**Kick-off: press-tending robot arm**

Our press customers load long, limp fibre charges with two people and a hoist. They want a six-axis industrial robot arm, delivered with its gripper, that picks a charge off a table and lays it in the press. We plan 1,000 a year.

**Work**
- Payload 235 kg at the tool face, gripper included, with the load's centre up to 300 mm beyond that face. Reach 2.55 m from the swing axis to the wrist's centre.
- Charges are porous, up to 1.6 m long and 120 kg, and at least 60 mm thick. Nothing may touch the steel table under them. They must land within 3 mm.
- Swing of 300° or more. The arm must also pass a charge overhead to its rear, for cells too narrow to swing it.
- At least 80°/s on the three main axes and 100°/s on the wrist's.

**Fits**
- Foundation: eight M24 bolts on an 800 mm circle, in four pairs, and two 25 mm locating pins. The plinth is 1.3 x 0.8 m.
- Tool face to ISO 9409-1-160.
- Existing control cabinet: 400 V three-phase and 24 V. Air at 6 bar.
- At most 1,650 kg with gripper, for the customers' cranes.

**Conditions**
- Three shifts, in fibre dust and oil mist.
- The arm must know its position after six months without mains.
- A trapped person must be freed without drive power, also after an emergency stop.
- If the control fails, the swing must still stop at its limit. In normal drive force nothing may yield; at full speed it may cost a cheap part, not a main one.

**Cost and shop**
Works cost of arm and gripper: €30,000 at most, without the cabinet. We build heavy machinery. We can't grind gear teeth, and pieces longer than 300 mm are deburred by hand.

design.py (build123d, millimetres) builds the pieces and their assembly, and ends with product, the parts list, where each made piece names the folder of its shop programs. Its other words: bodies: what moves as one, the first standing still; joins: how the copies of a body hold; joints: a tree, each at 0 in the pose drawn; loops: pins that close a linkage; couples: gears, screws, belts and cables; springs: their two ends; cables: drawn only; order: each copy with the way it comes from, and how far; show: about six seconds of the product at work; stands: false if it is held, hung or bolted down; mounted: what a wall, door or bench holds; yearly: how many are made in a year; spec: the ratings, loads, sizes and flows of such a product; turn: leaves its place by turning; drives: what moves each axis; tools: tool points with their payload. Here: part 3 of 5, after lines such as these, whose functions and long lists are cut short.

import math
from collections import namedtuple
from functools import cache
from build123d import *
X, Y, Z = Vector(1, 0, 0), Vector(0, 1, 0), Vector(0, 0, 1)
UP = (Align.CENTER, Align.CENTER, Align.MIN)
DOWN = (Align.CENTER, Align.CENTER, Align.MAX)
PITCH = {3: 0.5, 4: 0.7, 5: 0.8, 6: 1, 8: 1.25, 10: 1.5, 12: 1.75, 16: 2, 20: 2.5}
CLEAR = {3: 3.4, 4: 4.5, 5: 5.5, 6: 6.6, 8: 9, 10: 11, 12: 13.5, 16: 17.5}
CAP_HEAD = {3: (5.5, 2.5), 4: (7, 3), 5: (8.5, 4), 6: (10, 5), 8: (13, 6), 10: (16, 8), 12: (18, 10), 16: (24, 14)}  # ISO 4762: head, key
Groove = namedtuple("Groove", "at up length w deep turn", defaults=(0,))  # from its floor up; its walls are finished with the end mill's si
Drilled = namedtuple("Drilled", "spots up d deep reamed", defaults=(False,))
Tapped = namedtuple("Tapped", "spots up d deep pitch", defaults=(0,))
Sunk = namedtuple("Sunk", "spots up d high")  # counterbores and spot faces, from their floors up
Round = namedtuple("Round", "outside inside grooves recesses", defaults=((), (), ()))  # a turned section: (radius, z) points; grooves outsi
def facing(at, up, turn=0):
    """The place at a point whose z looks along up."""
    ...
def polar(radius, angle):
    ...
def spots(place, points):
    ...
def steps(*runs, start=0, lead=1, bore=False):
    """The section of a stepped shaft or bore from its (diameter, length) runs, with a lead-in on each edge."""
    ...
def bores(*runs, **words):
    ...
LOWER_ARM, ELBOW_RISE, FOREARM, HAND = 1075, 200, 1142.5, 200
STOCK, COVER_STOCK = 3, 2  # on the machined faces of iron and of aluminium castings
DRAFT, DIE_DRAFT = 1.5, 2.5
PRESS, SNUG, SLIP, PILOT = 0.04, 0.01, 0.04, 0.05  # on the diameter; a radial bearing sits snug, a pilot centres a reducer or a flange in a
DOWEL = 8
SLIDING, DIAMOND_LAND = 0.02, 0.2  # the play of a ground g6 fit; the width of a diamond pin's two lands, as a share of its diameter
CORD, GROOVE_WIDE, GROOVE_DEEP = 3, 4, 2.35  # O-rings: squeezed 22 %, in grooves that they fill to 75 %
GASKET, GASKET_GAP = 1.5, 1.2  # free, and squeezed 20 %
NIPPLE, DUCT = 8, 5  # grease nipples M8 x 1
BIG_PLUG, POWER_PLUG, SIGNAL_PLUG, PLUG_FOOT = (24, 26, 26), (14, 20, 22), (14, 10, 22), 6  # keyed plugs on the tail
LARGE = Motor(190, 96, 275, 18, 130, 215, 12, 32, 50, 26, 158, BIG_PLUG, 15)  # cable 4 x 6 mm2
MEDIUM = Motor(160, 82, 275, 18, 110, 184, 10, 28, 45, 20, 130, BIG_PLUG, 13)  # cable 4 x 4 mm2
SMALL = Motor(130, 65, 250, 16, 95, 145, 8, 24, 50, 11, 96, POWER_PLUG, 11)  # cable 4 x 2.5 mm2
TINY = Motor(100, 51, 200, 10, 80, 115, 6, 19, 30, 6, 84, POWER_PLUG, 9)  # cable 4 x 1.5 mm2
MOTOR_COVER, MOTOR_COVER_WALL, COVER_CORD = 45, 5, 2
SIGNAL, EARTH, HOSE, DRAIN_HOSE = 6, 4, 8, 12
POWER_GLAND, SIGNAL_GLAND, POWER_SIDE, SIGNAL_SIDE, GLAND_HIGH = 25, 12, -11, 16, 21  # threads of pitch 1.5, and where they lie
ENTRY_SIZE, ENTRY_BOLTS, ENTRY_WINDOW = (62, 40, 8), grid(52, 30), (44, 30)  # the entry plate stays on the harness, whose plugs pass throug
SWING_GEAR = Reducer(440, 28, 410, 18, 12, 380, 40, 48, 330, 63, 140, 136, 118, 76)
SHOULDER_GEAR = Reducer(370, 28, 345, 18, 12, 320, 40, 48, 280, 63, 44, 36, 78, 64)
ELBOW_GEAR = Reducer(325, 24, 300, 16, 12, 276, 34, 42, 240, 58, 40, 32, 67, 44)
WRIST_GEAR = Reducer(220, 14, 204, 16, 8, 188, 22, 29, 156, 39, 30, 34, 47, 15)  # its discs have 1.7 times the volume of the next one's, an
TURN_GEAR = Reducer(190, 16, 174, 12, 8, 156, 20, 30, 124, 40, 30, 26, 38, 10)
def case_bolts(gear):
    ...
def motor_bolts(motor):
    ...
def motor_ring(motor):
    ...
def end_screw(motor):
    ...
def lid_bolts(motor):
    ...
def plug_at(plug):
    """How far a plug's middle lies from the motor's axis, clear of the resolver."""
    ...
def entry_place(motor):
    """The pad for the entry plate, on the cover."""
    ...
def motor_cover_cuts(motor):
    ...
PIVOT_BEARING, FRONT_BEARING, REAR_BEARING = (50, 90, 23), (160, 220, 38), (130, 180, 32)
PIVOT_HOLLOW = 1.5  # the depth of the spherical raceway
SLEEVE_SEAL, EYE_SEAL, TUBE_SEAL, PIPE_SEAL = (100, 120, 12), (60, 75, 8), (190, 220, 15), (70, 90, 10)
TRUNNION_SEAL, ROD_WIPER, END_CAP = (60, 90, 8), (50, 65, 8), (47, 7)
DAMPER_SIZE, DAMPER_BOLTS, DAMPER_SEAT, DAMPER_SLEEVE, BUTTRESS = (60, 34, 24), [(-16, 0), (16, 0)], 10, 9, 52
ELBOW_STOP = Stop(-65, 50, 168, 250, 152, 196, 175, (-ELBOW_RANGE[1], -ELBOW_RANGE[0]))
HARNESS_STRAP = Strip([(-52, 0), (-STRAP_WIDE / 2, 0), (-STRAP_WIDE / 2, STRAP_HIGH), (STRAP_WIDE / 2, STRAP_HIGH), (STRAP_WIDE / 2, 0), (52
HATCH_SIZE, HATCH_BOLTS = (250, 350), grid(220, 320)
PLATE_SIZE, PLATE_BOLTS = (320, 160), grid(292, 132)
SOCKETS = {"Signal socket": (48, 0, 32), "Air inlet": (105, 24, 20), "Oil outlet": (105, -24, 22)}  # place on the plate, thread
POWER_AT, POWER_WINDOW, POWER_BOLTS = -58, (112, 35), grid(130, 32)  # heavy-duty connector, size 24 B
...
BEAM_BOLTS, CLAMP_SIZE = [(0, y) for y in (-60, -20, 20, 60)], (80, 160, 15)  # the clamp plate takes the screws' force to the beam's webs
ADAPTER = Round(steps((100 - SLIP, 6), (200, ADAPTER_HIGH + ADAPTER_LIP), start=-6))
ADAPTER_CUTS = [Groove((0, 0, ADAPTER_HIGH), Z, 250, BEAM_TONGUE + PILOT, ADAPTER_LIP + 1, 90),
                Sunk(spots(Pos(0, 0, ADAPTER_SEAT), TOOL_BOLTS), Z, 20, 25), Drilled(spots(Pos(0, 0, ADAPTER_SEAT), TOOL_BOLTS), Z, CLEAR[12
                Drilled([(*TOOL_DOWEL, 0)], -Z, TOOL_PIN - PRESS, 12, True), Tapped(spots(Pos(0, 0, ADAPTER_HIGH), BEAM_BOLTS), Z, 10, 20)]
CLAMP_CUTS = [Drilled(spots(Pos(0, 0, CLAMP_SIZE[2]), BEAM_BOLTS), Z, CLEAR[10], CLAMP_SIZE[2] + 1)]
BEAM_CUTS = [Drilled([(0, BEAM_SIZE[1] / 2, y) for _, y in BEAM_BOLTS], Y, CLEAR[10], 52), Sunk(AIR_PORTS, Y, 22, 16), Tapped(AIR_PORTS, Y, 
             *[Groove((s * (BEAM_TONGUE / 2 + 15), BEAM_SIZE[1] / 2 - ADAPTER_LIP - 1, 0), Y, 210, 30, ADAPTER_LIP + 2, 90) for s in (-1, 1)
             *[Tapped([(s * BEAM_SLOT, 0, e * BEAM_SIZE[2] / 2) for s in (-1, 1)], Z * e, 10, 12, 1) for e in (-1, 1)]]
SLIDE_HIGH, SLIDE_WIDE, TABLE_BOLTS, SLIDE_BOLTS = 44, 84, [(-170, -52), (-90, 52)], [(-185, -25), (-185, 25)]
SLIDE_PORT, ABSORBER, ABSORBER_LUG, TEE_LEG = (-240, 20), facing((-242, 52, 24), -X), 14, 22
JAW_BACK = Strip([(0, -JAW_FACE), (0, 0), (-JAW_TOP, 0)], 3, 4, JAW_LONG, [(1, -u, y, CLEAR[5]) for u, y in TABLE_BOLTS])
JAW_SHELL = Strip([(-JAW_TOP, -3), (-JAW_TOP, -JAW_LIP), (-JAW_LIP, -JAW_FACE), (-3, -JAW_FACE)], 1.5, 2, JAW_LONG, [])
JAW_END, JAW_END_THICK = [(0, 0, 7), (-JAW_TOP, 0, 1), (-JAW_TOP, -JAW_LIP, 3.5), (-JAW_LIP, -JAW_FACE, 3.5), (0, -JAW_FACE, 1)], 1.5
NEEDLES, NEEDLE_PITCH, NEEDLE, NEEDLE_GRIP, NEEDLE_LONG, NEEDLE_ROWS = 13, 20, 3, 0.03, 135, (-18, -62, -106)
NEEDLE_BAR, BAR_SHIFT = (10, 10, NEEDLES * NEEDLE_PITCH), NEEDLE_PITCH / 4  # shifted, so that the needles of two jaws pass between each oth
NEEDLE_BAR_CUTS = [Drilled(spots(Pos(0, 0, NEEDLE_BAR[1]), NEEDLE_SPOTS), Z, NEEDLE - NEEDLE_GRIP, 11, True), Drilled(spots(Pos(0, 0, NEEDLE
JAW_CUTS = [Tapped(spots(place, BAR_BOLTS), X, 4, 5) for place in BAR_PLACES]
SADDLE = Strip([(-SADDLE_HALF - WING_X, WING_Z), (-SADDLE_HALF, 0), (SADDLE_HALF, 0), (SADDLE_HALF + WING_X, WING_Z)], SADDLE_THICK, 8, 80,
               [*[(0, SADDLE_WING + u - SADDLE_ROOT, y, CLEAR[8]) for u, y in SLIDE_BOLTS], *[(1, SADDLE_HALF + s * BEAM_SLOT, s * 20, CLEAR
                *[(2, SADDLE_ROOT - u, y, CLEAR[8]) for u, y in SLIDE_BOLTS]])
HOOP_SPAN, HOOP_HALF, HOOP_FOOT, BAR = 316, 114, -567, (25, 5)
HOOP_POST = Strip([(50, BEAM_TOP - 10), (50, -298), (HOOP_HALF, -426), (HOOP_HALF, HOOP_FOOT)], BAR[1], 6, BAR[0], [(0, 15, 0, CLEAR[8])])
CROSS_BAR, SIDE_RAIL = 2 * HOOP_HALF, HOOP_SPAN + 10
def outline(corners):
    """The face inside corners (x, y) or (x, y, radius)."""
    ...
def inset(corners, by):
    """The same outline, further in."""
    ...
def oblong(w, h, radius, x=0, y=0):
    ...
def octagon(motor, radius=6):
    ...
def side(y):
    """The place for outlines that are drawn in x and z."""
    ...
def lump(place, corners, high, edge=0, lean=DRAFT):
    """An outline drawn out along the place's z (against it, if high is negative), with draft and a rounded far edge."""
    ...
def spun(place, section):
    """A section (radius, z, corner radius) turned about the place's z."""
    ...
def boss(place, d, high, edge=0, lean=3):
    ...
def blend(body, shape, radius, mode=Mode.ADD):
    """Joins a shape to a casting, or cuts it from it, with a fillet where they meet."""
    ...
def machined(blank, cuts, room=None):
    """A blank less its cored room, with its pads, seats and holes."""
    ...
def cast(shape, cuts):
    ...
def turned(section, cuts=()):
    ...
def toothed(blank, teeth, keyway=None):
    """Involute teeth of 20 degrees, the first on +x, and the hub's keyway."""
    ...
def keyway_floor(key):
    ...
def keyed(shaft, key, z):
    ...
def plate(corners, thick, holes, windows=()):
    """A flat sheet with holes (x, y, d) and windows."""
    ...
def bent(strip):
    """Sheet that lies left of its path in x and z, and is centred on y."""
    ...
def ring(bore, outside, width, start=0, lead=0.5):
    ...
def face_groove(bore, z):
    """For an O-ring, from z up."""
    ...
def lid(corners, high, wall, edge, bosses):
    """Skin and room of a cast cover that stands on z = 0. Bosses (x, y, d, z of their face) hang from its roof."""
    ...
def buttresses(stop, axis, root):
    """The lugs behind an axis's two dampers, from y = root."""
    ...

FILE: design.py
@cache
def arm_housing_casting():
    with BuildPart() as skin:
        add(lump(on_tube(CASE_JOINT + STOCK), GEAR_CASE, CASE_FRONT - CASE_JOINT - STOCK, 10))
        blend(skin, lump(on_tube(CASE_FRONT + 20), inset(GEAR_HUMP, 1), HUMP_FRONT - CASE_FRONT - 20, 14, 2), 14)
        add(spun(on_tube(0, turn=-45), BARREL))
        add(lump(side(142), ELBOW_SIDE, 142 - ELBOW_FACE, 10, 3))
        add(boss(facing(Y * 130, Y), 328, 17 + STOCK))
        blend(skin, lump(side(80), oblong(162, 162, 30), 50 + STOCK, lean=0), 8)
        add(lump(side(80), [(-135, 150, 12), (-95, 60, 12), (225, 40, 12), (225, 150, 12)], 42, 8, 3))  # saddle under the barrel
        add(lump(MOTOR_4 * Pos(0, 0, -30), oblong(132, 132, 26), 30 + STOCK, lean=0))
        blend(skin, boss(on_tube(230, *SLOW_AT), SLOW_CUP + 20, -32, 6), 5)
        add(boss(on_tube(290, *FAST_AT), FAST_CUP + 21, -23, 4))
        add(buttresses(ELBOW_STOP, Vector(), 112))
        for x, z, length, angle in ((-62, -112, 84, 0), (118, -100, 76, 28)):  # pads for the foundry's marks
            add(lump(facing((x, ELBOW_FACE + 2, z), -Y, angle), oblong(length, 38, 18), 6, 2))
        for p in HOUSING_EYES:
            blend(skin, lump(Pos(p.X, 0, ELBOW_RISE + 105), oblong(40, 22, 6), p.Z - ELBOW_RISE - 88, 4), 4)
        blend(skin, boss(Pos(78, 10, ELBOW_RISE + 105), 34, 38, 4, 6), 5)  # three pads for extra equipment
        add(lump(Pos(149, 10, ELBOW_RISE + 105), oblong(56, 34, 6), 52, 3))
        add(lump(on_tube(CASE_JOINT - 3), oblong(44, 30, 4, CASE_PAD.Y + 9, CASE_PAD.Z - ELBOW_RISE - 15), -42, 3))
        add(boss(BARREL_PLUG * Pos(0, 0, -5), 18, 5, lean=62))
        for place, high in zip(CABLE_GUIDES, (50, 24, 12)):
            add(lump(place * Pos(0, 0, -high), oblong(88, 28, 8), high))
    with BuildPart() as room:
        add(lump(on_tube(CASE_JOINT + 20), inset(GEAR_CASE, CASE_WALL), FAST_START + 15 - CASE_JOINT - 20, 4, 0))
        add(lump(on_tube(300), inset(GEAR_HUMP, 16), -70, 4, 0))
        for p, d in [*[(p, 24) for p in CASE_BOLTS + CASE_DOWELS], (FAST_AT, FAST_CUP + 25)]:
            add(boss(on_tube(220, *p), d, 140 if d == 24 else FAST_START + 15 - 220, lean=0), mode=Mode.SUBTRACT)
        add(lump(CABLE_GUIDES[2] * Pos(0, 0, -8), oblong(88, 24, 8), -13, 3, 0), mode=Mode.SUBTRACT)  # keeps the guide's screws out of the oil
        add(boss(on_tube(304), 250, -78, 3, 0))
        add(boss(MOTOR_4 * Pos(0, 0, 10), 88, -56, lean=0))
        add(boss(on_tube(302, *SLOW_AT), SLOW_CUP + 14, -77, lean=0))
        add(spun(on_tube(0, turn=-45), BARREL_ROOM))
        add(spun(facing((0, 0, 0), Y), ELBOW_ROOM))
        add(lump(side(110), ELBOW_SUMP, 26, 5, 0))
        add(lump(side(160), [(100, 138, 12), (203, 132, 12), (203, 178, 12), (70, 178, 12)], 40, 5, 3))  # lightening pocket
    return skin.part, room.part


def make_arm_housing():
    return cast(arm_housing_casting(), HOUSING_CUTS)


def tube_with_pads(section):
    with BuildPart() as tube:
        add(spun(Rot(0, 0, 90), section))
        for s in (-1, 1):
            blend(tube, lump(facing((s * 78, 0, TUBE_PAD_AT), X * s, 90), oblong(TUBE_PAD[0] + 6, TUBE_PAD[1] + 6, 24), TUBE_PAD_HIGH - 78, 3, 10), 6)
    return tube.part


def make_forearm_tube():
    with BuildPart() as tube:
        add(tube_with_pads([(0, TUBE_NOSE[0][1]), *TUBE_NOSE, *TUBE_WAIST, *TUBE_JOURNALS, (0, TUBE_END)]))
        add(spun(Pos(), TUBE_ROOM), mode=Mode.SUBTRACT)
        with BuildSketch(Plane.XY.offset(TUBE_RELIEF[1])):
            Circle(TUBE_RELIEF[0])
            Circle(TUBE_RELIEF[0] / 2, mode=Mode.SUBTRACT)
        extrude(amount=TUBE_RELIEF[2], mode=Mode.SUBTRACT)
    return keyed(keyed(machined(tube.part, TUBE_CUTS), ROLL_KEY, ROLL_KEY_AT), TAB_SLOT, TAB_SLOT_AT)


def fork_body(wall, rows):
    with BuildPart() as body:
        loft([facing(X * x, X) * outline(oblong(y1 - y0 - 2 * wall, 2 * (half - wall), corner - wall, (y0 + y1) / 2)) for x, y0, y1, half, corner in rows])
    return body.part


@cache
def wrist_fork_casting():
    with BuildPart() as skin:
        add(fork_body(0, FORK_ROWS))
        fillet(skin.faces().sort_by(Axis.X)[-1].edges(), 3)
        add(spun(facing((0, 0, 0), X), FORK_COLLAR))
        add(lump(side(LEFT_FACE - STOCK), inset(LEFT_CHEEK, -0.5), LEFT_FACE, lean=3))
        add(lump(side(RIGHT_FACE + STOCK), RIGHT_CHEEK, RIGHT_FACE + STOCK - FORK_GAP + 1, 14))
        add(lump(side(FORK_GAP + 16), inset(RIGHT_CHEEK, 7), FORK_GAP, lean=8))
        add(lump(Pos(COLLAR_PAD.X, COLLAR_PAD.Y + 23, -20), oblong(40, 48, 6), COLLAR_PAD.Z + 6, 4))
    with BuildPart() as room:
        add(fork_body(FORK_WALL, FORK_ROWS))
        with Locations((FORK_THROAT + FORK_WALL, MOTOR_5.position.Y - STOCK, 0)):
            Box(400, 300, 300, align=(Align.MIN, Align.MAX, Align.CENTER), mode=Mode.INTERSECT)
        add(spun(facing((0, 0, 0), X), [(0, 515), (96, 515), (96, 535, 10), (65, 560), (65, 610), (0, 610)]))
        add(lump(side(-40), oblong(196, 180, 40, MOTOR_5_AT - 2), 100, lean=0))
        add(boss(MOTOR_5 * Pos(0, 0, STOCK), 176, 90, lean=0))
        add(boss(MOTOR_5 * Pos(0, 0, 10), 88, -40, lean=0))
        add(lump(side(RIGHT_FACE + 20), inset(RIGHT_CHEEK, 20), RIGHT_FACE + 20 - GEAR_FLOOR, 4, 0))
        for s in (-1, 1):
            add(lump(side(GEAR_FLOOR + 6), oblong(78, 66, 12, 159, s * 60), 48, 6, 0))
        add(boss(facing((IDLER_AT, 150, 0), Y), 46, 16 + STOCK), mode=Mode.SUBTRACT)
        spigot, flange, ledge = WRIST_GEAR.spigot / 2 - STOCK, WRIST_GEAR.d / 2 - 2, REDUCER_5_SEAT + STOCK
        add(spun(facing((0, 0, 0), Y), [(0, -140), (46, -140), (46, 0), (spigot, 0), (spigot, ledge), (flange, ledge), (flange, RIGHT_FACE + 10), (0, RIGHT_FACE + 10)]))
        add(lump(Pos(0, 0, -140), oblong(FORK_THROAT + 160, 2 * FORK_GAP, 20, (FORK_THROAT - 160) / 2), 280, lean=0))
    return skin.part, room.part


def make_wrist_fork():
    return cast(wrist_fork_casting(), FORK_CUTS)


@cache
def tilt_housing_casting():
    with BuildPart() as skin:
        add(spun(Pos(), TILT_BARREL))
        blend(skin, spun(facing((0, 0, 0), Y), TILT_HUB), 6)
        add(spun(facing((0, 0, 0), Y), TILT_COLLAR))
        add(lump(TILT_LUG, oblong(*TILT_LUG_SIZE[:2], 4), TILT_LUG_SIZE[2], 2))
        add(boss(TILT_PLUG * Pos(0, 0, -5), 18, 5, lean=35))
    with BuildPart() as room:
        add(spun(Pos(), TILT_ROOM))
        add(boss(side(0), 56, 120, lean=0))
    return skin.part, room.part


def make_tilt_housing():
    return cast(tilt_housing_casting(), TILT_CUTS)


# ---- Aluminium covers. The left wrist cover and the tilt cap are bedded on a bead of sealant, which is left out
@cache
def motor_cover_casting(motor):
    (shell, room), (w, h, _) = lid(octagon(motor, 12), MOTOR_COVER, MOTOR_COVER_WALL, 4, [(x, y, 12, -5) for x, y in lid_bolts(motor)]), ENTRY_SIZE
    with BuildPart() as skin:
        add(shell)
        if motor is SMALL:
            add(lump(entry_place(motor) * Pos(0, 0, -4), oblong(w + 1, h + 1, 6), 4 + COVER_STOCK, lean=DIE_DRAFT))
        else:
            add(lump(Pos(motor.side / 2 - 1, 0, -COVER_STOCK), oblong(11, w + 6, 3), MOTOR_COVER - 1, lean=DIE_DRAFT))
    return skin.part, room


def make_large_motor_cover():
    return cast(motor_cover_casting(LARGE), motor_cover_cuts(LARGE))


def make_medium_motor_cover():
    return cast(motor_cover_casting(MEDIUM), motor_cover_cuts(MEDIUM))


def make_small_motor_cover():
    return cast(motor_cover_casting(SMALL), motor_cover_cuts(SMALL))

@cache
def gear_cover_casting():
    seats = [(*SLOW_AT, SLOW_CUP, 10, 29, 43), (*FAST_AT, FAST_CUP, 10, 29, 43), (0, 0, PIPE_SEAL[1], 14, 38, 48)]  # x, y, d, wall, mouth, cored floor
    skin, room = lid(GEAR_CASE, GEAR_COVER_HIGH, 7, 18, [*[(x, y, 26, -5) for x, y in CASE_BOLTS + CASE_DOWELS], *[(x, y, d + 2 * wall, mouth) for x, y, d, wall, mouth, _ in seats]])
    return skin, room + [boss(Pos(x, y, mouth - 2), d - 6, floor - mouth + 2, 2) for x, y, d, _, mouth, floor in seats]


def make_gear_cover():
    return cast(gear_cover_casting(), GEAR_COVER_CUTS)


@cache
def left_wrist_cover_casting():
    def dome(wall, lower):
        levels = [(z - lower * (0.4 + 0.6 * share), [tuple(a + (b - a) * share for a, b in zip(p, q)) for p, q in zip(LEFT_CHEEK, LEFT_CROWN)]) for z, share in LEFT_DOME]
        return [Pos(0, 0, z) * outline(inset(corners, wall)) for z, corners in levels]

    with BuildPart() as skin:
        loft(dome(0, 0))
    with BuildPart() as room:
        loft(dome(6, 5))
        for x, y in LEFT_BOLTS:
            add(boss(Pos(x, y, 45), 26, -52), mode=Mode.SUBTRACT)
    return skin.part, room.part


def make_left_wrist_cover():
    return cast(left_wrist_cover_casting(), LEFT_COVER_CUTS)


@cache
def right_wrist_cover_casting():
    return lid(inset(RIGHT_CHEEK, 1), RIGHT_COVER_HIGH, 6, 22, [*[(x, y, 1.25 * d, -5) for bolts, d in RIGHT_SPOT_FACES for x, y in bolts], *[(p.X, p.Y, 22, p.Z - 10) for p in RIGHT_PLUGS]])


def make_right_wrist_cover():
    return cast(right_wrist_cover_casting(), RIGHT_COVER_CUTS)


# ---- Turned pieces and gears
def make_stop_pin():
    return turned(STOP_PIN)


def make_cable_sleeve():
    return turned(CABLE_SLEEVE)


def make_swing_wheel():
    return toothed(turned(SWING_WHEEL, SWING_WHEEL_CUTS), SWING_WHEEL_TEETH)


def make_swing_pinion():
    return toothed(turned(SWING_PINION), SWING_PINION_TEETH)


def make_eye_shaft():
    return turned(EYE_SHAFT, EYE_SHAFT_CUTS)


def make_eye_spacer():
    return turned(EYE_SPACER)


def make_trunnion_shaft():
    return turned(TRUNNION_SHAFT, TRUNNION_SHAFT_CUTS)


def make_seal_ring():
    return turned(SEAL_RING)


def make_pull_rod():
    return turned(ROD_SECTION, ROD_CUTS)


def make_piston():
    return turned(PISTON, PISTON_CUTS)


def make_rod_guide():
    return turned(GUIDE, GUIDE_CUTS)


def make_guide_bush():
    return turned(GUIDE_BUSH)


def make_balancer_cap():
    return turned(CAN_CAP, CAN_CAP_CUTS)


def coil(spring):
    return ring(spring.outside - 2 * spring.wire, spring.outside, spring.fitted, lead=0)


def make_outer_spring():
    return coil(SPRINGS["Outer spring"])


def make_middle_spring():
    return coil(SPRINGS["Middle spring"])


def make_inner_spring():
    return coil(SPRINGS["Inner spring"])


def make_roll_gear():
    return toothed(turned(ROLL_GEAR, ROLL_GEAR_CUTS), ROLL_GEAR_TEETH, ROLL_KEY)


def make_tube_spacer():
    return turned(TUBE_SPACER)


def make_slow_layshaft():
    return keyed(toothed(turned(SLOW_SHAFT), SLOW_SHAFT_TEETH), SLOW_KEY, SLOW_KEY_AT)


def make_fast_layshaft():
    return keyed(toothed(turned(FAST_SHAFT), FAST_SHAFT_TEETH), FAST_KEY, FAST_KEY_AT)


def make_slow_wheel():
    return toothed(turned(SLOW_WHEEL), SLOW_WHEEL_TEETH, SLOW_KEY)


def make_fast_wheel():
    return toothed(turned(FAST_WHEEL), FAST_WHEEL_TEETH, FAST_KEY)


def make_roll_pinion():
    return toothed(turned(ROLL_PINION), ROLL_PINION_TEETH)


def make_cable_pipe():
    return turned(CABLE_PIPE)


def make_bend_wheel():
    return toothed(turned(BEND_WHEEL), BEND_WHEEL_TEETH, BEND_KEY)


def make_idler_gear():
    return toothed(turned(IDLER), IDLER_TEETH)


def make_idler_pin():
    return turned(IDLER_PIN)


def make_bend_pinion():
    return toothed(turned(BEND_PINION), BEND_PINION_TEETH)


def make_tilt_journal():
    return turned(TILT_JOURNAL, JOURNAL_CUTS)


def make_cable_drum():
    with BuildPart() as drum:
        add(turned(CABLE_DRUM))
        with BuildSketch():
            with BuildLine(mode=Mode.PRIVATE) as way:
                CenterArc(CHANNEL_CENTRE, CHANNEL_RADIUS, CHANNEL_MOUTH - CHANNEL_ARC, CHANNEL_ARC - 5)
            SlotArc(way.edge(), CHANNEL)
            with Locations(CHANNEL_CENTRE + Vector(polar(CHANNEL_RADIUS + LIP_NOTCH_LONG / 2, LIP_NOTCH))):
                SlotCenterToCenter(LIP_NOTCH_LONG, CHANNEL, rotation=LIP_NOTCH)
        extrude(amount=DRUM_WIDE, mode=Mode.SUBTRACT)
    return machined(drum.part, DRUM_CUTS)


def make_tilt_cap():
    return turned(TILT_CAP, TILT_CAP_CUTS)


def make_tool_flange():
    return turned(TOOL_FLANGE, TOOL_FLANGE_CUTS)


def make_gripper_adapter():
    return turned(ADAPTER, ADAPTER_CUTS)


# ---- Plates, brackets, dampers and boards
def holes_at(points, d):
    return [(x, y, d) for x, y in points]


PLATES = {  # outline, thickness, holes
    "base cover": (oblong(*HATCH_SIZE, 20), 3, holes_at(HATCH_BOLTS, CLEAR[6])),
    "connector plate": (oblong(*PLATE_SIZE, 12), 3, [*holes_at(PLATE_BOLTS, CLEAR[6]), *[(x, y, d + 0.5) for x, y, d in SOCKETS.values()]], [oblong(*POWER_WINDOW, 3, POWER_AT)]),
    "entry plate": (oblong(*ENTRY_SIZE[:2], 5), ENTRY_SIZE[2], []),
    "board cover": (BOARD_COVER, 3, holes_at(BOARD_COVER_BOLTS, CLEAR[5]), [oblong(*PANEL_WINDOW, 6, *PANEL_AT), oblong(BATTERY_SIZE[0] + 3, BATTERY_SIZE[1] + 3, 4, *BATTERY_AT)]),
    "battery cover": (BATTERY_COVER, 2, [*holes_at(BATTERY_COVER_BOLTS, CLEAR[4]), *[(x + BATTERY_AT[0], BATTERY_AT[1], CLEAR[3]) for x, _ in BATTERY_BOLTS]]),
    "gland plate": (oblong(GLAND_PLATE, GLAND_PLATE, GLAND_PLATE / 2 - 2), 3, [*holes_at(GLAND_BOLTS, CLEAR[5]), (0, 0, GROMMET)]),
    "arm cover": (oblong(ARM_COVER, ARM_COVER, ARM_COVER / 2 - 2), 3, [*holes_at(ARM_COVER_BOLTS, CLEAR[6]), (0, 0, GROMMET)]),
    "end plate": (inset(CAN_FLANGE, 2), END_PLATE, [*holes_at(CAN_BOLTS, 14), (0, 0, END_PLATE_HOLE)]),
    "jaw end": (JAW_END, JAW_END_THICK, []),
    "measuring board": (oblong(*MEASURING_BOARD[:2], 0), MEASURING_BOARD[2], holes_at(MEASURING_HOLES, 3.2)),
    "brake board": (oblong(*BRAKE_BOARD[:2], 0), BRAKE_BOARD[2], holes_at(BRAKE_HOLES, 3.2))}
END_PLATE_CUTS = [Tapped(spots(Pos(0, 0, END_PLATE), points), Z, d, END_PLATE + 2 * PITCH[d] + 0.5) for points, d in ((CAN_CAP_BOLTS, 6), (JACKS, 16))]
BOARD_COVER_CUTS = [Tapped(spots(Pos(*PANEL_AT, 3), PANEL_BOLTS), Z, 4, 5), Tapped(spots(Pos(0, 0, 3), BATTERY_COVER_BOLTS), Z, 4, 5)]
ENTRY_CUTS = [Drilled(spots(Pos(0, 0, ENTRY_SIZE[2]), ENTRY_BOLTS), Z, CLEAR[4], ENTRY_SIZE[2] + 1),
              *[Tapped([(x, 0, ENTRY_SIZE[2])], Z, d, ENTRY_SIZE[2] + 3.5, 1.5) for x, d in ((POWER_SIDE, POWER_GLAND), (SIGNAL_SIDE, SIGNAL_GLAND))]]


def make_base_cover():
    return plate(*PLATES["base cover"])


def make_connector_plate():
    return machined(plate(*PLATES["connector plate"]), PLATE_CUTS)


def make_entry_plate():
    return machined(plate(*PLATES["entry plate"]), ENTRY_CUTS)


def make_board_cover():
    return machined(plate(*PLATES["board cover"]), BOARD_COVER_CUTS)


def make_battery_cover():
    return plate(*PLATES["battery cover"])


def make_gland_plate():
    return plate(*PLATES["gland plate"])


def make_arm_cover():
    return plate(*PLATES["arm cover"])


def make_end_plate():
    return machined(plate(*PLATES["end plate"]), END_PLATE_CUTS)


def make_measuring_board():
    return plate(*PLATES["measuring board"])


def make_brake_board():
    return plate(*PLATES["brake board"])


LIMITERS = {8: 16, 6: 8.5}  # steel rings in the gear covers' gaskets: the screws draw metal on metal
GASKETS = {  # outline, width, eyes, holes
    "Gear cover gasket": (GEAR_CASE, 12, 24, holes_at(CASE_BOLTS, LIMITERS[8] + 0.4) + holes_at(CASE_DOWELS, CLEAR[8])),
    "Wrist cover gasket": (inset(RIGHT_CHEEK, 1), 12, 16, holes_at(RIGHT_BOLTS, LIMITERS[6])),
    "Board cover gasket": (BOARD_LAND, BOARD_RIM, 10, holes_at(BOARD_COVER_BOLTS, CLEAR[5])),
    "Battery gasket": (BATTERY_COVER, 7, 11, holes_at(BATTERY_COVER_BOLTS, CLEAR[4])),
    "Gland gasket": (PLATES["gland plate"][0], 18, 10, holes_at(GLAND_BOLTS, CLEAR[5])),
    "Panel gasket": (oblong(*PANEL_SIZE[:2], 29), 6, 16, holes_at(PANEL_BOLTS, CLEAR[4])),
    "Entry gasket": (oblong(*ENTRY_SIZE[:2], 5), 5, 9, holes_at(ENTRY_BOLTS, CLEAR[4]))}


def gasket_face(corners, width, eye, holes):
    rim = outline(corners) - outline(inset(corners, width))
    with BuildSketch() as section:
        add(rim)
        for x, y, d in holes:
            with Locations((x, y)):
                Circle(eye / 2)
                Circle(d / 2, mode=Mode.SUBTRACT)
    return section.face()


def gasket(name):
    face = gasket_face(*GASKETS[name])
    with BuildPart() as part:
        extrude(face, GASKET, dir=Z)
    return part.part


def make_gear_cover_gasket():
    return gasket("Gear cover gasket")


def make_wrist_cover_gasket():
    return gasket("Wrist cover gasket")


def make_board_cover_gasket():
    return gasket("Board cover gasket")


def make_battery_gasket():
    return gasket("Battery gasket")


def make_gland_gasket():
    return gasket("Gland gasket")


def make_panel_gasket():
    return gasket("Panel gasket")


def make_entry_gasket():
    return gasket("Entry gasket")


def make_cable_guide():
    return bent(CABLE_GUIDE)


def make_harness_strap():
    return bent(HARNESS_STRAP)


STOP_BLOCK_CUTS = [Drilled(spots(Pos(0, 0, STOP_BLOCK_SIZE[2]), STOP_BLOCK_BOLTS), Z, CLEAR[16], STOP_BLOCK_SIZE[2] + 1)]
PANEL_OUTLINE = oblong(*PANEL_SIZE[:2], 29)
PANEL_TOP = Pos(0, 0, PANEL_SIZE[2])
PANEL_CUTS = [*[Groove(p, Z, 240, 30, PANEL_GUARD[2]) for p in spots(PANEL_TOP, [(0, s * (PANEL_GUARD[1] / 2 + 15)) for s in (-1, 1)])],
              *[Groove(p, Z, 60, 30, PANEL_GUARD[2], 90) for p in spots(PANEL_TOP, [(s * (PANEL_GUARD[0] / 2 + 15), 0) for s in (-1, 1)])],
              Sunk(spots(PANEL_TOP, BRAKE_HOLES), Z, 6, PANEL_GUARD[2]),
              *[Drilled(spots(PANEL_TOP, points), Z, d, PANEL_SIZE[2] + 1) for points, d in ((BUTTONS, 10), (PANEL_BOLTS, CLEAR[4]), (BRAKE_HOLES, CLEAR[3]))]]


def make_stop_block():
    with BuildPart() as block:
        Box(*STOP_BLOCK_SIZE, align=UP)
    return machined(block.part, STOP_BLOCK_CUTS)


def make_brake_panel():
    return machined(plate(PANEL_OUTLINE, PANEL_SIZE[2] + PANEL_GUARD[2], []), PANEL_CUTS)


def make_damper():
    w, h, high = DAMPER_SIZE
    with BuildPart() as damper:
        add(lump(Pos(), oblong(w, h, 8), high, 3, 3))
        with Locations(*DAMPER_BOLTS):
            add(spun(Pos(), [(0, -1), (DAMPER_SLEEVE / 2, -1), (DAMPER_SLEEVE / 2 + 0.2, DAMPER_SEAT - 1), (7.2, DAMPER_SEAT - 1), (7.7, high + 1), (0, high + 1)]), mode=Mode.SUBTRACT)
    return damper.part


# ---- Gripper
def beam_section():
    """Slot 8 profile, 100 x 50. Its two core bores carry the air for out and back."""
    w, h, _ = BEAM_SIZE
    with BuildSketch() as section:
        RectangleRounded(w, h, 3)
        mouths = [Pos(x, s * h / 2) * Rot(0, 0, 90 - 90 * s) for x in (-BEAM_SLOT, BEAM_SLOT) for s in (-1, 1)] + [Pos(s * w / 2, 0) * Rot(0, 0, -90 * s) for s in (-1, 1)]
        with Locations(*mouths):
            Polygon((-4.2, 1), (-4.2, -4), (-10, -4), (-10, -9), (-4, -15), (4, -15), (10, -9), (10, -4), (4.2, -4), (4.2, 1), align=None, mode=Mode.SUBTRACT)
        with GridLocations(2 * BEAM_SLOT, 0, 2, 1):
            Circle(4.5, mode=Mode.SUBTRACT)
        with GridLocations(w - 14, h - 14, 2, 2):
            RectangleRounded(9, 9, 2, mode=Mode.SUBTRACT)
        Polygon((12, -22), (12, -14), (16.5, -7), (16.5, 7), (12, 14), (12, 22), (-12, 22), (-12, 14), (-16.5, 7), (-16.5, -7), (-12, -14), (-12, -22), align=None, mode=Mode.SUBTRACT)
    return section.sketch


def make_gripper_beam():
    section = beam_section()
    with BuildPart() as beam:
        extrude(section, BEAM_SIZE[2] / 2, both=True)
    return machined(beam.part, BEAM_CUTS)


def make_clamp_plate():
    with BuildPart() as block:
        Box(*CLAMP_SIZE, align=UP)
    return machined(block.part, CLAMP_CUTS)


def make_saddle():
    return bent(SADDLE)


def make_jaw_back():
    return machined(bent(JAW_BACK), JAW_CUTS)


def make_jaw_shell():
    return bent(JAW_SHELL)


def make_jaw_end():
    return plate(*PLATES["jaw end"])


def make_needle_bar():
    with BuildPart() as bar:
        Box(NEEDLE_BAR[2], *NEEDLE_BAR[:2], align=UP)
    return machined(bar.part, NEEDLE_BAR_CUTS)


def make_stripper_post():
    return bent(HOOP_POST)


def flat_bar(length):
    with BuildPart() as bar:
        Box(*BAR, length)
    return bar.part


def make_cross_bar():
    return flat_bar(CROSS_BAR)


def make_side_rail():
    return flat_bar(SIDE_RAIL)


# ---- Bought: servo motors, with what their housings hide
def motor_levels(motor):
    """The tail's face, the brake's front, the bore, and the journals' and bearings' diameters."""
    tail = motor.length - MOTOR_COVER
    return tail, tail - 48, motor.bore, motor.shaft + 3, 2 * motor.shaft


def make_motor_housing(motor):
    tail, _, bore, journal, seat = motor_levels(motor)
    with BuildPart() as housing:
        with BuildSketch():
            RectangleRounded(motor.side, motor.side, 0.16 * motor.side)
            with Locations(*motor_bolts(motor)):
                Circle(CLEAR[motor.screw] / 2, mode=Mode.SUBTRACT)
        extrude(amount=motor.flange)
        add(lump(Pos(0, 0, motor.flange), inset(octagon(motor, 12), 0.5), tail - motor.flange, lean=0))
        with Locations(*[(x, y, motor.flange) for x, y in motor_bolts(motor)]):
            Cylinder(motor.circle / 2 - motor.corner + 0.045 * motor.side, tail - motor.flange - 18, align=UP, mode=Mode.SUBTRACT)  # flutes over the screws
        add(ring(journal, motor.spigot - SLIP, 6, -5))
        add(face_groove(motor_ring(motor), 0), mode=Mode.SUBTRACT)
        add(turned(Round(steps((journal + 0.2, 9), (seat, 14), (bore, tail - 34), (seat, 14), (journal + 0.2, 3), start=-6, lead=0))), mode=Mode.SUBTRACT)
        if motor in (LARGE, SMALL):  # sunk screws in the tail and in the flange's edge
            with Locations(*[Rot(0, 0, 90 * (motor is SMALL)) * facing((motor.side / 2, share * motor.side, z), X) for share, z in ((0.15, tail - 10), (0.2, motor.flange / 2), (0.28, motor.flange / 2))]):
                Hole(3, 3)
        if motor is not TINY:
            with Locations(*[(x, y, tail) for x, y in lid_bolts(motor)]):
                Hole(2.5, 14)
            add(cover_cord(motor, 1.3 * COVER_CORD), mode=Mode.SUBTRACT)
        for plug, y in ((motor.plug, POWER_SIDE), (SIGNAL_PLUG, SIGNAL_SIDE)):
            with Locations((plug_at(plug), y, tail)):
                Box(plug[0] + 4, plug[1] + 4, 2 * PLUG_FOOT, align=UP)
                add(make_motor_plug(plug), mode=Mode.SUBTRACT)
    return housing.part


def cover_cord(motor, wide=COVER_CORD):
    """The moulded seal in a motor's tail, which its cover squeezes by a fifth."""
    outer, inner = [inset(octagon(motor, 12), 3.2 + s * wide / 2) for s in (-1, 1)]
    return Pos(0, 0, motor_levels(motor)[0] - 0.8 * COVER_CORD) * plate(outer, COVER_CORD, [], [inner])


def make_motor_seal(motor):
    with BuildPart() as seal:
        add(cover_cord(motor))
    return seal.part


def make_motor_plug(size):
    with BuildPart() as plug:
        with Locations((0, 0, PLUG_FOOT)):
            Box(*size, align=UP)
        chamfer(plug.edges().filter_by(Axis.Z).group_by(Axis.X)[0], 2)  # the key
    return plug.part


def make_motor_stator(motor):
    _, brake, bore, _, _ = motor_levels(motor)
    return turned(Round(steps((bore - 10, 10), (bore, brake - 44), (bore - 10, 10), start=20, lead=3), bores((0.62 * bore + 1, brake - 24), start=20)))


def make_motor_rotor(motor):
    tail, brake, bore, journal, _ = motor_levels(motor)
    runs = (motor.shaft, motor.reach - 5), (journal, 22), (journal + 5, 13), (0.62 * bore, brake - 44), (journal + 5, tail - brake - 3), (journal, 17), (16, 14)
    thread = end_screw(motor)
    return turned(Round(steps(*runs, start=-motor.reach, lead=0.5), [(thread / 2, -motor.reach), (thread / 2, 24 - motor.reach), (0, 24 - motor.reach), (0, tail + 14)]))


def make_motor_brake(motor):
    _, brake, bore, journal, _ = motor_levels(motor)
    return turned(Round(steps((bore - 14, 8), (bore - 4, 23), start=brake), bores((journal + 5.4, 31), start=brake)))


def make_motor_bearing(motor):
    _, _, _, journal, seat = motor_levels(motor)
    return ring(journal + 0.06, seat, 14)


def make_resolver():
    return ring(16.4, 52, 12)


def reducer_levels(gear):
    """The carrier's input face, where the two discs begin, their thickness, and the main bearings' bore."""
    return -gear.back - 0.35 * (gear.back), 0.42 * gear.back - gear.back, 0.42 * gear.back, gear.carrier - 0.5 * gear.back


def spigot_rings(gear):
    """Where the O-ring grooves lie, on the input side and on the output side."""
    return -8, gear.flange + 8


def make_reducer_case(gear):
    runs = (gear.spigot - PILOT, gear.back), (gear.d, gear.flange), (gear.spigot - PILOT, gear.front - gear.flange)
    section = Round(steps(*runs, start=-gear.back), bores((gear.carrier + 6, gear.back + gear.front), start=-gear.back),
                    [(gear.spigot - 2 * GROOVE_DEEP, z - GROOVE_WIDE / 2, GROOVE_WIDE) for z in spigot_rings(gear)])
    return turned(section, [Drilled(spots(Pos(), case_bolts(gear)), -Z, CLEAR[gear.screw], gear.flange)])

def make_reducer_carrier(gear, output, through=False):
    back, first, disc, race = reducer_levels(gear)
    bolts, screw = output.bolts, output.screw
    with BuildPart() as carrier:
        add(turned(Round(steps((race, gear.front - 8 - back), (gear.carrier - PILOT, gear.face - gear.front + 8), start=back), bores((gear.bore, gear.face - back), start=back))))
        with BuildSketch(Plane.XY.offset(first)):  # the discs' room, round three posts
            Circle(gear.carrier)
            with PolarLocations(gear.crank + 0.03 * gear.carrier, 3, 60):
                SlotOverall(0.22 * gear.carrier, 0.1 * gear.carrier, rotation=90, mode=Mode.SUBTRACT)
        extrude(amount=2 * disc, mode=Mode.SUBTRACT)
        with BuildSketch(Plane.XY.offset(back)):
            with PolarLocations(gear.crank, 3):
                Circle(0.05 * gear.carrier)
        extrude(amount=gear.front - 16 - back, mode=Mode.SUBTRACT)
        with Locations(*[(x, y, gear.face) for x, y in bolts]):
            Hole(CLEAR[screw] / 2 if through else screw / 2, None if through else 1.8 * screw + 2)
        add(face_groove(output.ring, gear.face - GROOVE_DEEP), mode=Mode.SUBTRACT)
        for x, y in output.dowels:
            with Locations((x, y, gear.face)):
                Hole(DOWEL / 2, 11)
        if gear is SWING_GEAR:  # oil ways from the seal to the bore, over the base's drain
            with Locations(facing(Z * (gear.front - 11), X)):
                Cylinder(4, gear.carrier, mode=Mode.SUBTRACT)
        if through:
            with Locations(*[(x, y, gear.face - 55) for x, y in bolts]):
                Cylinder(8.5, 30, align=DOWN, mode=Mode.SUBTRACT)
    return carrier.part


def make_reducer_disc(gear):
    _, _, disc, _ = reducer_levels(gear)
    with BuildPart() as part:
        with BuildSketch():
            Circle(gear.carrier / 2 + 2.5)
            Circle(gear.bore / 2 + 3, mode=Mode.SUBTRACT)
            with PolarLocations(gear.crank, 3):
                Circle(0.05 * gear.carrier, mode=Mode.SUBTRACT)
            with PolarLocations(gear.crank + 0.03 * gear.carrier + 2, 3, 60):
                SlotOverall(0.22 * gear.carrier + 14, 0.1 * gear.carrier + 7, rotation=90, mode=Mode.SUBTRACT)
        extrude(amount=disc - 0.2)
    return part.part


def make_reducer_crank(gear):
    back = reducer_levels(gear)[0]
    return turned(Round(steps((2 * gear.crank - gear.sun - 1, 11), (0.1 * gear.carrier, gear.front - 15 - back), start=back - 12)))


def make_reducer_bearing(gear):
    _, first, _, race = reducer_levels(gear)
    return ring(race + 0.08, gear.carrier + 6, first + gear.back - 1)


def make_reducer_seal(gear):
    return ring(gear.carrier - 1.2, gear.carrier + 6, 6)


INPUTS = {  # reducer, motor, and where the motor's flange is
    "Shoulder reducer": (SHOULDER_GEAR, LARGE, MOTOR_2.position.Y - REDUCER_2.position.Y),
    "Elbow reducer": (ELBOW_GEAR, MEDIUM, MOTOR_3.position.Y - REDUCER_3.position.Y),
    "Turn reducer": (TURN_GEAR, TINY, REDUCER_6.position.Z - MOTOR_6.position.Z)}


def input_end(gear, motor, face):
    return max(reducer_levels(gear)[0] - 1, face + motor.reach + 9)


def make_input_gear(gear, motor, face):
    """The sun gear on a motor's shaft."""
    tip, end, hub = face + motor.reach, input_end(gear, motor, face), min(1.5 * motor.shaft, gear.sun + 14 * (motor is not TINY))
    return turned(Round(steps((hub, motor.reach), (gear.sun, end - tip - 6), start=face + 6), bores((motor.shaft - PRESS, motor.reach - 6), (CLEAR[end_screw(motor)], end - tip), start=face + 6)))


def journalled(gear, start, end):
    """The runs of an input shaft that turns in both plates of the carrier, with a collar between them."""
    _, first, disc, _ = reducer_levels(gear)
    return (gear.bore - 0.08, first + 0.1 - start), (gear.bore + 4, 2 * disc - 0.2), (gear.bore - 0.08, end - first - 2 * disc + 0.1)


def make_swing_input():
    section = Round(steps((124 - SLIP, 10), (164, 14), (SWING_GEAR.sun, 16), *journalled(SWING_GEAR, -51, 24), start=-91), bores((106, 115), start=-91))
    return turned(section, [Sunk(spots(Pos(0, 0, -81), SWING_WHEEL_BOLTS), Z, 8, 14)])


def make_bend_input():
    with BuildPart() as shaft:
        add(turned(Round(steps((BEND_KEY.shaft - SLIDING, 15.5), (WRIST_GEAR.sun, 12.5), *journalled(WRIST_GEAR, -30.5, 16), start=BEND_INPUT_END, lead=0.5)),
                   [Tapped([Z * BEND_INPUT_END], -Z, 8, BEND_THREAD)]))
        with Locations(facing((keyway_floor(BEND_KEY), 0, -51), X, 90)):
            add(make_key(BEND_KEY))
    return shaft.part


# ---- Bought: standard parts
def make_screw(d, length):
    head, key = CAP_HEAD[d]
    with BuildPart() as screw:
        add(spun(Pos(), [(0, -length), (0.42 * d, -length), (d / 2, 0.08 * d - length), (d / 2, 0), (head / 2, 0), (head / 2, 0.9 * d), (head / 2 - 0.1 * d, d), (0, d)]))
        with BuildSketch(Plane.XY.offset(d)):
            RegularPolygon(key / 2, 6, major_radius=False)
        extrude(amount=-0.55 * d, mode=Mode.SUBTRACT)
    return screw.part


def make_plug(d, length, collar, thick):
    with BuildPart() as plug:
        Cylinder(d / 2, length, align=DOWN)
        Cylinder(collar / 2, thick, align=UP)
        with BuildSketch(Plane.XY.offset(thick)):
            RegularPolygon(d / 4, 6, major_radius=False)
        extrude(amount=-0.4 * d, mode=Mode.SUBTRACT)
    return plug.part


def make_set_screw(d, length):
    with BuildPart() as screw:
        add(turned(Round(steps((d, length), start=-length, lead=0.6))))
        with BuildSketch():
            RegularPolygon(d / 4, 6, major_radius=False)
        extrude(amount=-0.4 * d, mode=Mode.SUBTRACT)
    return screw.part


def make_grease_nipple():
    with BuildPart() as nipple:
        with BuildSketch():
            RegularPolygon(4.5, 6, major_radius=False)
        extrude(amount=3)
        add(spun(Pos(), [(0, -5.5), (NIPPLE / 2, -5.5), (NIPPLE / 2, 3), (2.2, 6), (3.25, 8), (2.2, 10.5), (0, 10.5)]))
    return nipple.part


def make_drain_nipple():
    return turned(Round(steps((20, 11), (28, 14), (38, 56), start=-11, lead=2)))


def make_inner_ring(bearing):
    bore, outside, width = bearing
    return ring(bore, 0.4 * bore + 0.6 * outside, width)


def make_outer_ring(bearing):
    bore, outside, width = bearing
    return ring(0.4 * bore + 0.6 * outside + 0.08, outside, width)


def roller_track(gap=0):
    """A pivot bearing's rollers lie in the hollow of its outer ring, so that the rings can't part"""
    bore, outside, width = PIVOT_BEARING
    radius = 0.2 * bore + 0.3 * outside + gap
    return [(radius - PIVOT_HOLLOW, 0), (radius, width / 4), (radius, 3 * width / 4), (radius - PIVOT_HOLLOW, width)]


def make_pivot_inner_ring():
    return turned(Round(roller_track(), bores((PIVOT_BEARING[0], PIVOT_BEARING[2]), lead=0.5)))


def make_pivot_outer_ring():
    return turned(Round(steps(PIVOT_BEARING[1:], lead=0.5), roller_track(0.04)))


def raceway(bearing):
    """The cone on which a taper roller bearing's rings meet; the cup's back is z = 0."""
    bore, outside, width = bearing
    return (0.25 * bore + 0.25 * outside, 0.1 * width), (0.09 * bore + 0.41 * outside, 0.78 * width)


def make_cone(bearing):
    (r0, z0), (r1, z1) = raceway(bearing)
    r, width = bearing[0] / 2, bearing[2]
    return turned(Round([(r0, z0), (r1, z1), ((r + r1) / 2, width)], [(r, z0), (r, width - 0.5), (r + 0.5, width)]))


def make_cup(bearing):
    (r0, z0), (r1, z1) = raceway(bearing)
    return turned(Round(steps((bearing[1], z1), lead=0.5), [(r0 + 0.04, 0), (r0 + 0.04, z0), (r1 + 0.04, z1)]))


def make_lip_seal(seal):
    """As moulded: the lip is 0.8 under its shaft, the jacket 0.3 over its seat."""
    r, h, w = seal[0] / 2 - 0.4, (seal[1] - seal[0]) / 2 + 0.55, seal[2]
    return spun(Pos(), [(r + a * h, b * w) for a, b in ((0.2, 0), (0.93, 0), (1, 0.1), (1, 0.9), (0.93, 1), (0.75, 1), (0.75, 0.28), (0.32, 0.28), (0.32, 0.9), (0.2, 0.9), (0, 0.75), (0, 0.65), (0.2, 0.28))])


def make_o_ring(bore):
    with BuildPart() as o_ring:
        Torus((bore + CORD) / 2, CORD / 2)
    return o_ring.part


def make_shim(cup):
    return ring(cup - 10, cup - 0.2, GASKET_GAP, lead=0)


def make_limiter(d):
    return ring(d + 0.4, LIMITERS[d], GASKET_GAP, lead=0)


def make_damper_sleeve():
    return turned(Round(steps((DAMPER_SLEEVE, DAMPER_SEAT - 2), (14, 2), lead=0.3), bores((6.4, DAMPER_SEAT))))


def make_earth_terminal():
    with BuildPart() as terminal:
        with BuildSketch():
            Circle(6)
            Rectangle(13, 4.8, align=(Align.MIN, Align.CENTER))
            Circle(3.2, mode=Mode.SUBTRACT)
        extrude(amount=1)
        add(facing((12.2, 0, 2.85), X) * ring(3.6, 5.6, 6.2, lead=0))
    return terminal.part


def make_cable_clip():
    """It holds two cables, one over the other, along y."""
    wide, high = TINY.cable + 0.4, DRUM_WIDE + 2
    with BuildPart() as clip:
        with BuildSketch(Plane.XZ):
            Rectangle(wide + 3, high + 1.5, align=(Align.CENTER, Align.MIN))
            Rectangle(CLIP_FOOT + 5, 2, align=Align.MIN)
            Rectangle(wide, high, align=(Align.CENTER, Align.MIN), mode=Mode.SUBTRACT)
        extrude(amount=5, both=True)
        with Locations((CLIP_FOOT, 0, 2)):
            Hole(CLEAR[4] / 2)
    return clip.part


def make_hose_tie():
    """Drawn tight round two hoses that lie side by side along z."""
    with BuildPart() as tie:
        with BuildSketch():
            SlotCenterToCenter(HOSE + 0.4, HOSE + 2.2)
            with Locations((HOSE + 3, 0)):
                Rectangle(5, 5)
            SlotCenterToCenter(HOSE + 0.4, HOSE - 0.4, mode=Mode.SUBTRACT)
        extrude(amount=2.4, both=True)
    return tie.part


def make_key(key):
    with BuildPart() as part:
        with BuildSketch():
            (Rectangle if key.square else SlotOverall)(key.length, key.w)
        extrude(amount=key.h)
    return part.part


def make_dowel(d, length):
    return turned(Round(steps((d, length), start=-length / 2, lead=0.6)))


def make_diamond_pin(d, length):
    """Its round shank lies under z = 0. The head bears on two lands, at +y and -y, and is relieved along x."""
    land = DIAMOND_LAND * d / 2
    with BuildPart() as pin:
        add(turned(Round(steps((d, length / 2), (d - SLIDING, length / 2), start=-length / 2, lead=0.6))))
        with BuildSketch():
            Circle(d)
            Polygon((land, -d / 2), (0.4 * d, 0), (land, d / 2), (-land, d / 2), (-0.4 * d, 0), (-land, -d / 2), align=None, mode=Mode.SUBTRACT)
        extrude(amount=length / 2, mode=Mode.SUBTRACT)
    return pin.part


def make_lock_nut():
    with BuildPart() as nut:
        add(ring(110, 145, 19, lead=1.5))
        with PolarLocations(72.5, 4):
            Box(10, 12, 40, mode=Mode.SUBTRACT)
    return nut.part


def make_tab_washer():
    """Its inner tab lies in the tube's slot, and one outer tab is bent into the nut."""
    with BuildPart() as washer:
        add(ring(TAB_SLOT.shaft + 0.2, 137, TAB_WASHER, lead=0))
        with Locations((keyway_floor(TAB_SLOT) + 0.5, 0)):
            Box(20, TAB_SLOT.w - 0.4, TAB_WASHER, align=(Align.MIN, Align.CENTER, Align.MIN))
        with Locations((70, 0)):
            Box(2, TAB_SLOT.w - 0.4, 10, align=UP)
    return washer.part


def make_circlip(bore, outside, thick):
    with BuildPart() as clip:
        add(ring(bore, outside, thick, lead=0))
        Box(outside, 3, 2 * thick, align=(Align.MIN, Align.CENTER, Align.CENTER), mode=Mode.SUBTRACT)
    return clip.part


def make_end_cap():
    d, high = END_CAP
    return turned(Round(steps((d + 0.5, high)), bores((d - 6, high - 2), (0, 2))))


def make_gland(d, cable):
    """As drawn tight on its cable."""
    with BuildPart() as gland:
        with BuildSketch():
            RegularPolygon(d / 2 + 1, 6, major_radius=False, rotation=30)
        extrude(amount=12)
        add(spun(Pos(), [(0, -7), (d / 2, -7), (d / 2, 22, 3), (0, 22)]))
        Cylinder(cable / 2 + 0.1, 60, mode=Mode.SUBTRACT)
    return gland.part


def make_grommet(holes):
    """A sealing block, with a hole (x, y, d) that grips each cable."""
    with BuildPart() as grommet:
        add(turned(Round(steps((GROMMET + 8, 3), (GROMMET, 3), (GROMMET + 8, 3), start=-4.5))))
        for x, y, d in holes:
            with Locations((x, y)):
                Cylinder(d / 2 + 0.1, 10, mode=Mode.SUBTRACT)
    return grommet.part


def make_power_socket():
    """A bulkhead housing with its insert; the plate's outer face is z = 0."""
    w, h = POWER_WINDOW
    with BuildPart() as socket:
        add(plate(oblong(w + 28, h + 9, 4), 5, holes_at(POWER_BOLTS, CLEAR[4])))
        add(lump(Pos(), oblong(w + 8, h + 8, 4), 29, lean=0))
        add(lump(Pos(), oblong(w - 1, h - 1, 3), -20, lean=0))
        add(lump(Pos(0, 0, 12), oblong(w, h, 3), 17, lean=0), mode=Mode.SUBTRACT)
        add(lump(Pos(0, 0, -16), oblong(w - 4, h - 4, 2), -4, lean=0), mode=Mode.SUBTRACT)
    return socket.part


def make_socket(d):
    """A round bulkhead socket; the plate's outer face is z = 0."""
    return turned(Round(steps((d, 20), (d + 12, 5), (d, 22), start=-20), bores((d - 8, 12), (d - 14, 17), (d - 6, 18), start=-20)))


def make_nut(d, flats, high):
    with BuildPart() as nut:
        with BuildSketch():
            RegularPolygon(flats / 2, 6, major_radius=False)
            Circle(d / 2, mode=Mode.SUBTRACT)
        extrude(amount=high)
    return nut.part


def make_socket_nut(d):
    return make_nut(d, d + 8, 6)


def make_battery():
    with BuildPart() as battery:
        Box(*BATTERY_SIZE, align=UP)
        fillet(battery.edges().filter_by(Axis.Z), 4)
        with Locations(*BATTERY_BOLTS):
            Cylinder(1.5, 8, align=UP, mode=Mode.SUBTRACT)
    return battery.part


def make_button():
    return turned(Round(steps((12, STANDOFF), (9.6, 17))))


def make_slot_nut():
    with BuildPart() as nut:
        with BuildSketch(Plane.XZ):
            Polygon((-8, 0), (-8, -5), (-5, -8), (5, -8), (8, -5), (8, 0), align=None)
        extrude(amount=10, both=True)
        Hole(4)
    return nut.part


def make_fitting(d, hose):
    return turned(Round(steps((d, 8), (hose + 6, 16), start=-8), bores((d - 4, 14), (hose + 0.2, 10), start=-8, lead=0.5)))


def make_tee():
    """Its run lies along y, its branch along x."""
    with BuildPart() as tee:
        for way, start in ((Y, -TEE_LEG), (X, 0)):
            add(boss(facing(way * start, way), 13 if start else 12, TEE_LEG - start, lean=0))
        for way in (X, Y, -Y):
            add(boss(facing(way * 10, way), 15, TEE_LEG - 10, 1, 0))
        add(boss(facing(-Y * TEE_LEG, Y), HOSE - 2, 2 * TEE_LEG, lean=0), mode=Mode.SUBTRACT)
        add(boss(facing((0, 0, 0), X), HOSE - 3, TEE_LEG, lean=0), mode=Mode.SUBTRACT)
        for way in (X, Y, -Y):
            add(boss(facing(way * 12, way), HOSE + 0.2, TEE_LEG, lean=0), mode=Mode.SUBTRACT)
    return tee.part


def make_needle():
    return turned(Round([(NEEDLE / 2, 0), (NEEDLE / 2, NEEDLE_LONG - 12), (0.1, NEEDLE_LONG)]))


def make_shock_absorber():
    return turned(Round(steps((4, 6), (10, 60), (7, 4), start=-27, lead=0.5)))


def make_slide_body():
    """Air slide table, twin bore 25."""
    with BuildPart() as body:
        with Locations((-160, 0, 14)):
            Box(180, SLIDE_WIDE, SLIDE_HIGH - 14, align=UP)
            Box(150, 30, 6, align=DOWN)
        with Locations(*[(-150, s * SLIDE_WIDE / 2, z) for s in (-1, 1) for z in (24, 35)]):
            Box(160, 5, 3, mode=Mode.SUBTRACT)  # sensor grooves
        with Locations(*[facing((-70, y, 29), X) for y in (-20, 20)]):
            Cylinder(6.04, 104, align=DOWN, mode=Mode.SUBTRACT)
        with Locations(*[(u, y, SLIDE_HIGH) for u, y in SLIDE_BOLTS]):
            Hole(4, 14)
        with Locations(*[(SLIDE_PORT[0], s * SLIDE_PORT[1], SLIDE_HIGH) for s in (-1, 1)]):
            Cylinder(6, 16, align=UP)  # push-in ports
            Cylinder(4.1, 16, align=UP, mode=Mode.SUBTRACT)
        with Locations(ABSORBER):
            Box(22, 20, ABSORBER_LUG, align=DOWN)
            Cylinder(5, ABSORBER_LUG, align=DOWN, mode=Mode.SUBTRACT)
    return body.part


def make_slide_table():
    with BuildPart() as table:
        with Locations((-130, 0, 0)):
            Box(170, 120, 5, align=UP)
            Box(170, SLIDE_WIDE, 13.9, align=UP)
        with Locations((-140, 0, 7.95)):
            Box(164, 30.1, 8, align=UP, mode=Mode.SUBTRACT)
        with Locations((-51.5, 0, 0)):
            Box(13, SLIDE_WIDE, 40, align=UP)
        with Locations(*[facing((-58, y, 29), X) for y in (-20, 20)]):
            Cylinder(6, 116, align=DOWN)
        with Locations((-209, ABSORBER.position.Y, 0)):
            Box(12, 16, 30, align=UP)  # meets the shock absorber
        with Locations(*[facing((u, s * SLIDE_WIDE / 2, 9.5), Y * s) for u in (-190, -150, -110) for s in (-1, 1)]):
            Hole(2, 6)
        with Locations(*[(u, y, 5) for u, y in TABLE_BOLTS]):
            Hole(CLEAR[5] / 2)
    return table.part


# ---- Where each copy stands, which link carries it, and the order of assembly
AT, PIECES, BODIES, JOINS, BENCHES = {}, {}, {}, [], [[]]
ORANGE = "#dd6229 paint"


def made(name, material, finish, **words):
    PIECES[name] = {"folder": name.lower().replace(" ", "_"), "material": material, "finish": finish, **words}


def bought(name, title, material=None, finish=None, grams=None, **words):
    PIECES[name] = {key: value for key, value in dict(bought=title, material=material, finish=finish, grams=grams and round(grams), **words).items() if value}


def thread(male, d, pitch, z0, z1, x=0, y=0):
    return {"male": male, "d": d, "pitch": pitch, "from": [x, y, z0], "to": [x, y, z1]}


def fit(name, body, *places):
    """Copies of a piece on a link; gives their names."""
    copies = [f"{name}-{len(AT.get(name, [])) + k + 1}" for k in range(len(places))]
    AT.setdefault(name, []).extend(places)
    BODIES.setdefault(body, []).extend(copies)
    return copies


def put(copies, way=None, travel=150):
    BENCHES[-1].append({"put": copies, **({"from": [round(v, 5) for v in way], "travel": travel} if way else {})})
    return copies


def then(work):
    """Work with a tool that follows the last step, and leaves no piece in the robot."""
    BENCHES[-1][-1]["then"] = work


def bench():
    """What follows is built aside, until mount() brings it in."""
    BENCHES.append([])


def mount(group, way, travel):
    group_steps = BENCHES.pop()
    BENCHES[-1].append({"group": group, "steps": group_steps})
    put(["@" + group], way, travel)


def mount_along(group, *moves):
    """The same by several straight moves, listed from its place outward."""
    group_steps = BENCHES.pop()
    BENCHES[-1] += [{"group": group, "steps": group_steps}, {"put": ["@" + group], "path": [[round(v, 3) for v in move] for move in moves]}]


def join(copies, other, how):
    JOINS.extend([copy, other, how] for copy in copies)
    return copies


def out_of(place):
    return Plane(place).z_dir


def screws(d, length, body, place, points, finish=ORANGE, beyond=2):
    """Cap screws whose heads bear on the place's z = 0."""
    # Class 12.9 on the robot and A2-70 on the gripper. All are set with thread locker, which also seals the holes that reach oil
    bought(f"Screw M{d}x{length}", f"ISO4762 M{d}x{length}", finish=finish)
    return put(fit(f"Screw M{d}x{length}", body, *[place * Pos(*p) for p in points]), out_of(place), length + beyond)


def plugs(name, body, points, up):
    for p in points:
        put(fit(name, body, facing(p, up)), up, 20)


def over(place, z):
    """The same place at height z, turned over about its x axis."""
    return place * Pos(0, 0, z) * Rot(180, 0, 0)


def diamond_pin(name, body, face, at, head, holder):
    """It is pressed in with its reliefs toward the pilot in the face's middle, so that their distance may stray."""
    p = (face * Pos(*at)).position
    join(put(fit(name, body, Plane(origin=p, x_dir=p - face.position, z_dir=head).location), head, 20), holder, "press")


def meshing(turn, teeth, bearing, mate):
    """How far a gear is turned that meshes with a turned one, from which it lies at that bearing."""
    return bearing + 180 + 180 / mate.count + (bearing - turn) * teeth.count / mate.count


for piece in ("Base", "Frame", "Lower arm", "Balancer housing", "Arm housing", "Wrist fork", "Tilt housing"):
    made(piece, "ductile iron", ORANGE)
made("Rod eye", "ductile iron", ORANGE, threads=[{"male": False, "d": EYE_THREAD, "pitch": ROD_PITCH, "from": [0, -EYE_NECK, 0], "to": [0, EYE_END + 4 - EYE_NECK, 0]}])
made("Forearm tube", "ductile iron", ORANGE)
for piece in ("Large motor cover", "Medium motor cover", "Small motor cover", "Gear cover", "Left wrist cover", "Right wrist cover"):
    made(piece, "aluminium A356", ORANGE)
for piece in ("Swing wheel", "Swing pinion", "Roll gear", "Slow layshaft", "Fast layshaft", "Slow wheel", "Fast wheel", "Roll pinion", "Bend wheel", "Idler gear", "Bend pinion"):
    made(piece, "case-hardening steel 16MnCr5", "ground steel")
made("Trunnion shaft", "alloy steel 42CrMo4", ORANGE)
for piece in ("Eye shaft", "Idler pin", "Tilt journal", "Tool flange"):
    made(piece, "alloy steel 42CrMo4", "steel")
made("Pull rod", "alloy steel 42CrMo4", "chrome", threads=[thread(True, PISTON_THREAD, ROD_PITCH, ROD_SECTION.outside[0][1], -4), thread(True, EYE_THREAD, ROD_PITCH, ROD_LONG + 4, ROD_LONG + EYE_END)])
made("Piston", "steel C45", "steel", threads=[thread(False, PISTON_THREAD, ROD_PITCH, -PISTON_LONG, 0)])
for piece in ("Rod guide", "Stop block", "Seal ring"):
    made(piece, "steel C45", ORANGE)
for piece in ("Cable sleeve", "Cable pipe", "Eye spacer", "Tube spacer"):
    made(piece, "steel C45", "steel")
made("Guide bush", "phosphor bronze", "bronze")
for piece in SPRINGS:
    made(piece, "spring steel", "blackened steel")  # wire this thick is coiled hot, hardened, ground at its ends and shot-peened
for piece in ("Balancer cap", "Tilt cap", "Entry plate"):
    made(piece, "aluminium 6061-T6", ORANGE)
for piece in ("Base cover", "Connector plate", "Board cover", "Battery cover", "Gland plate", "Arm cover", "Cable guide", "Harness strap"):
    made(piece, "steel DC01", ORANGE)
for piece in ("End plate", "Stop pin"):
    made(piece, "structural steel S355", ORANGE)
made("Damper", "rubber NBR", "black rubber")
made("Orange damper", "rubber NBR", ORANGE.replace("paint", "plastic"), folder="damper")
for piece in ("Brake panel", "Cable drum"):
    made(piece, "acetal (POM)", "black plastic")
for piece in ("Measuring board", "Brake board"):
    made(piece, "FR4", "green plastic")
for piece in GASKETS:
    made(piece, "rubber NBR", "black rubber")
for piece in ("Gripper adapter", "Clamp plate"):
    made(piece, "aluminium 6061-T6", "aluminium")
made("Gripper beam", "aluminium 6063-T6", "aluminium")
for piece in ("Saddle", "Jaw back", "Jaw shell", "Jaw end", "Needle bar", "Stripper post", "Cross bar", "Side rail"):
    made(piece, "stainless steel 304", "stainless steel")

STEEL, RACE = "steel C45", "bearing steel 100Cr6"
MOTORS = {"Large motor": (LARGE, "13 kW, 35 N m at 3600 rpm, 21 A"), "Medium motor": (MEDIUM, "10.5 kW, 28 N m at 3600 rpm, 17 A"),
          "Small motor": (SMALL, "5.3 kW, 14 N m at 3600 rpm, 10 A"), "Tiny motor": (TINY, "2.9 kW, 5.5 N m at 5100 rpm, 6 A")}
for piece, (size, rating) in MOTORS.items():
    title, grams = f"AC servo motor, {size.side} flange, 400 V, {rating}, with shaft seal, 24 V brake, resolver and thermistor", 1000 * size.kg
    tail = motor_levels(size)[0]
    bought(f"{piece} housing", title, "aluminium A356", ORANGE, 0.24 * grams, threads=[thread(False, 5, 0.8, tail, tail - 14, *p) for p in lid_bolts(size) if size is not TINY])
    bought(f"{piece} seal", title, "rubber NBR", "black rubber", 3)
    bought(f"{piece} stator", title, "electrical steel M270-35A", "copper", 0 if size is TINY else 0.38 * grams)
    bought(f"{piece} rotor", title, STEEL, "steel", 0.24 * grams, threads=[thread(False, end_screw(size), PITCH[end_screw(size)], -size.reach, 24 - size.reach)])
    bought(f"{piece} brake", title, STEEL, "blackened steel", 0.11 * grams)
    bought(f"{piece} bearing", title, RACE, "ground steel", 0.01 * grams)
    bought(f"{piece} resolver", title, STEEL, "zinc steel", 120)
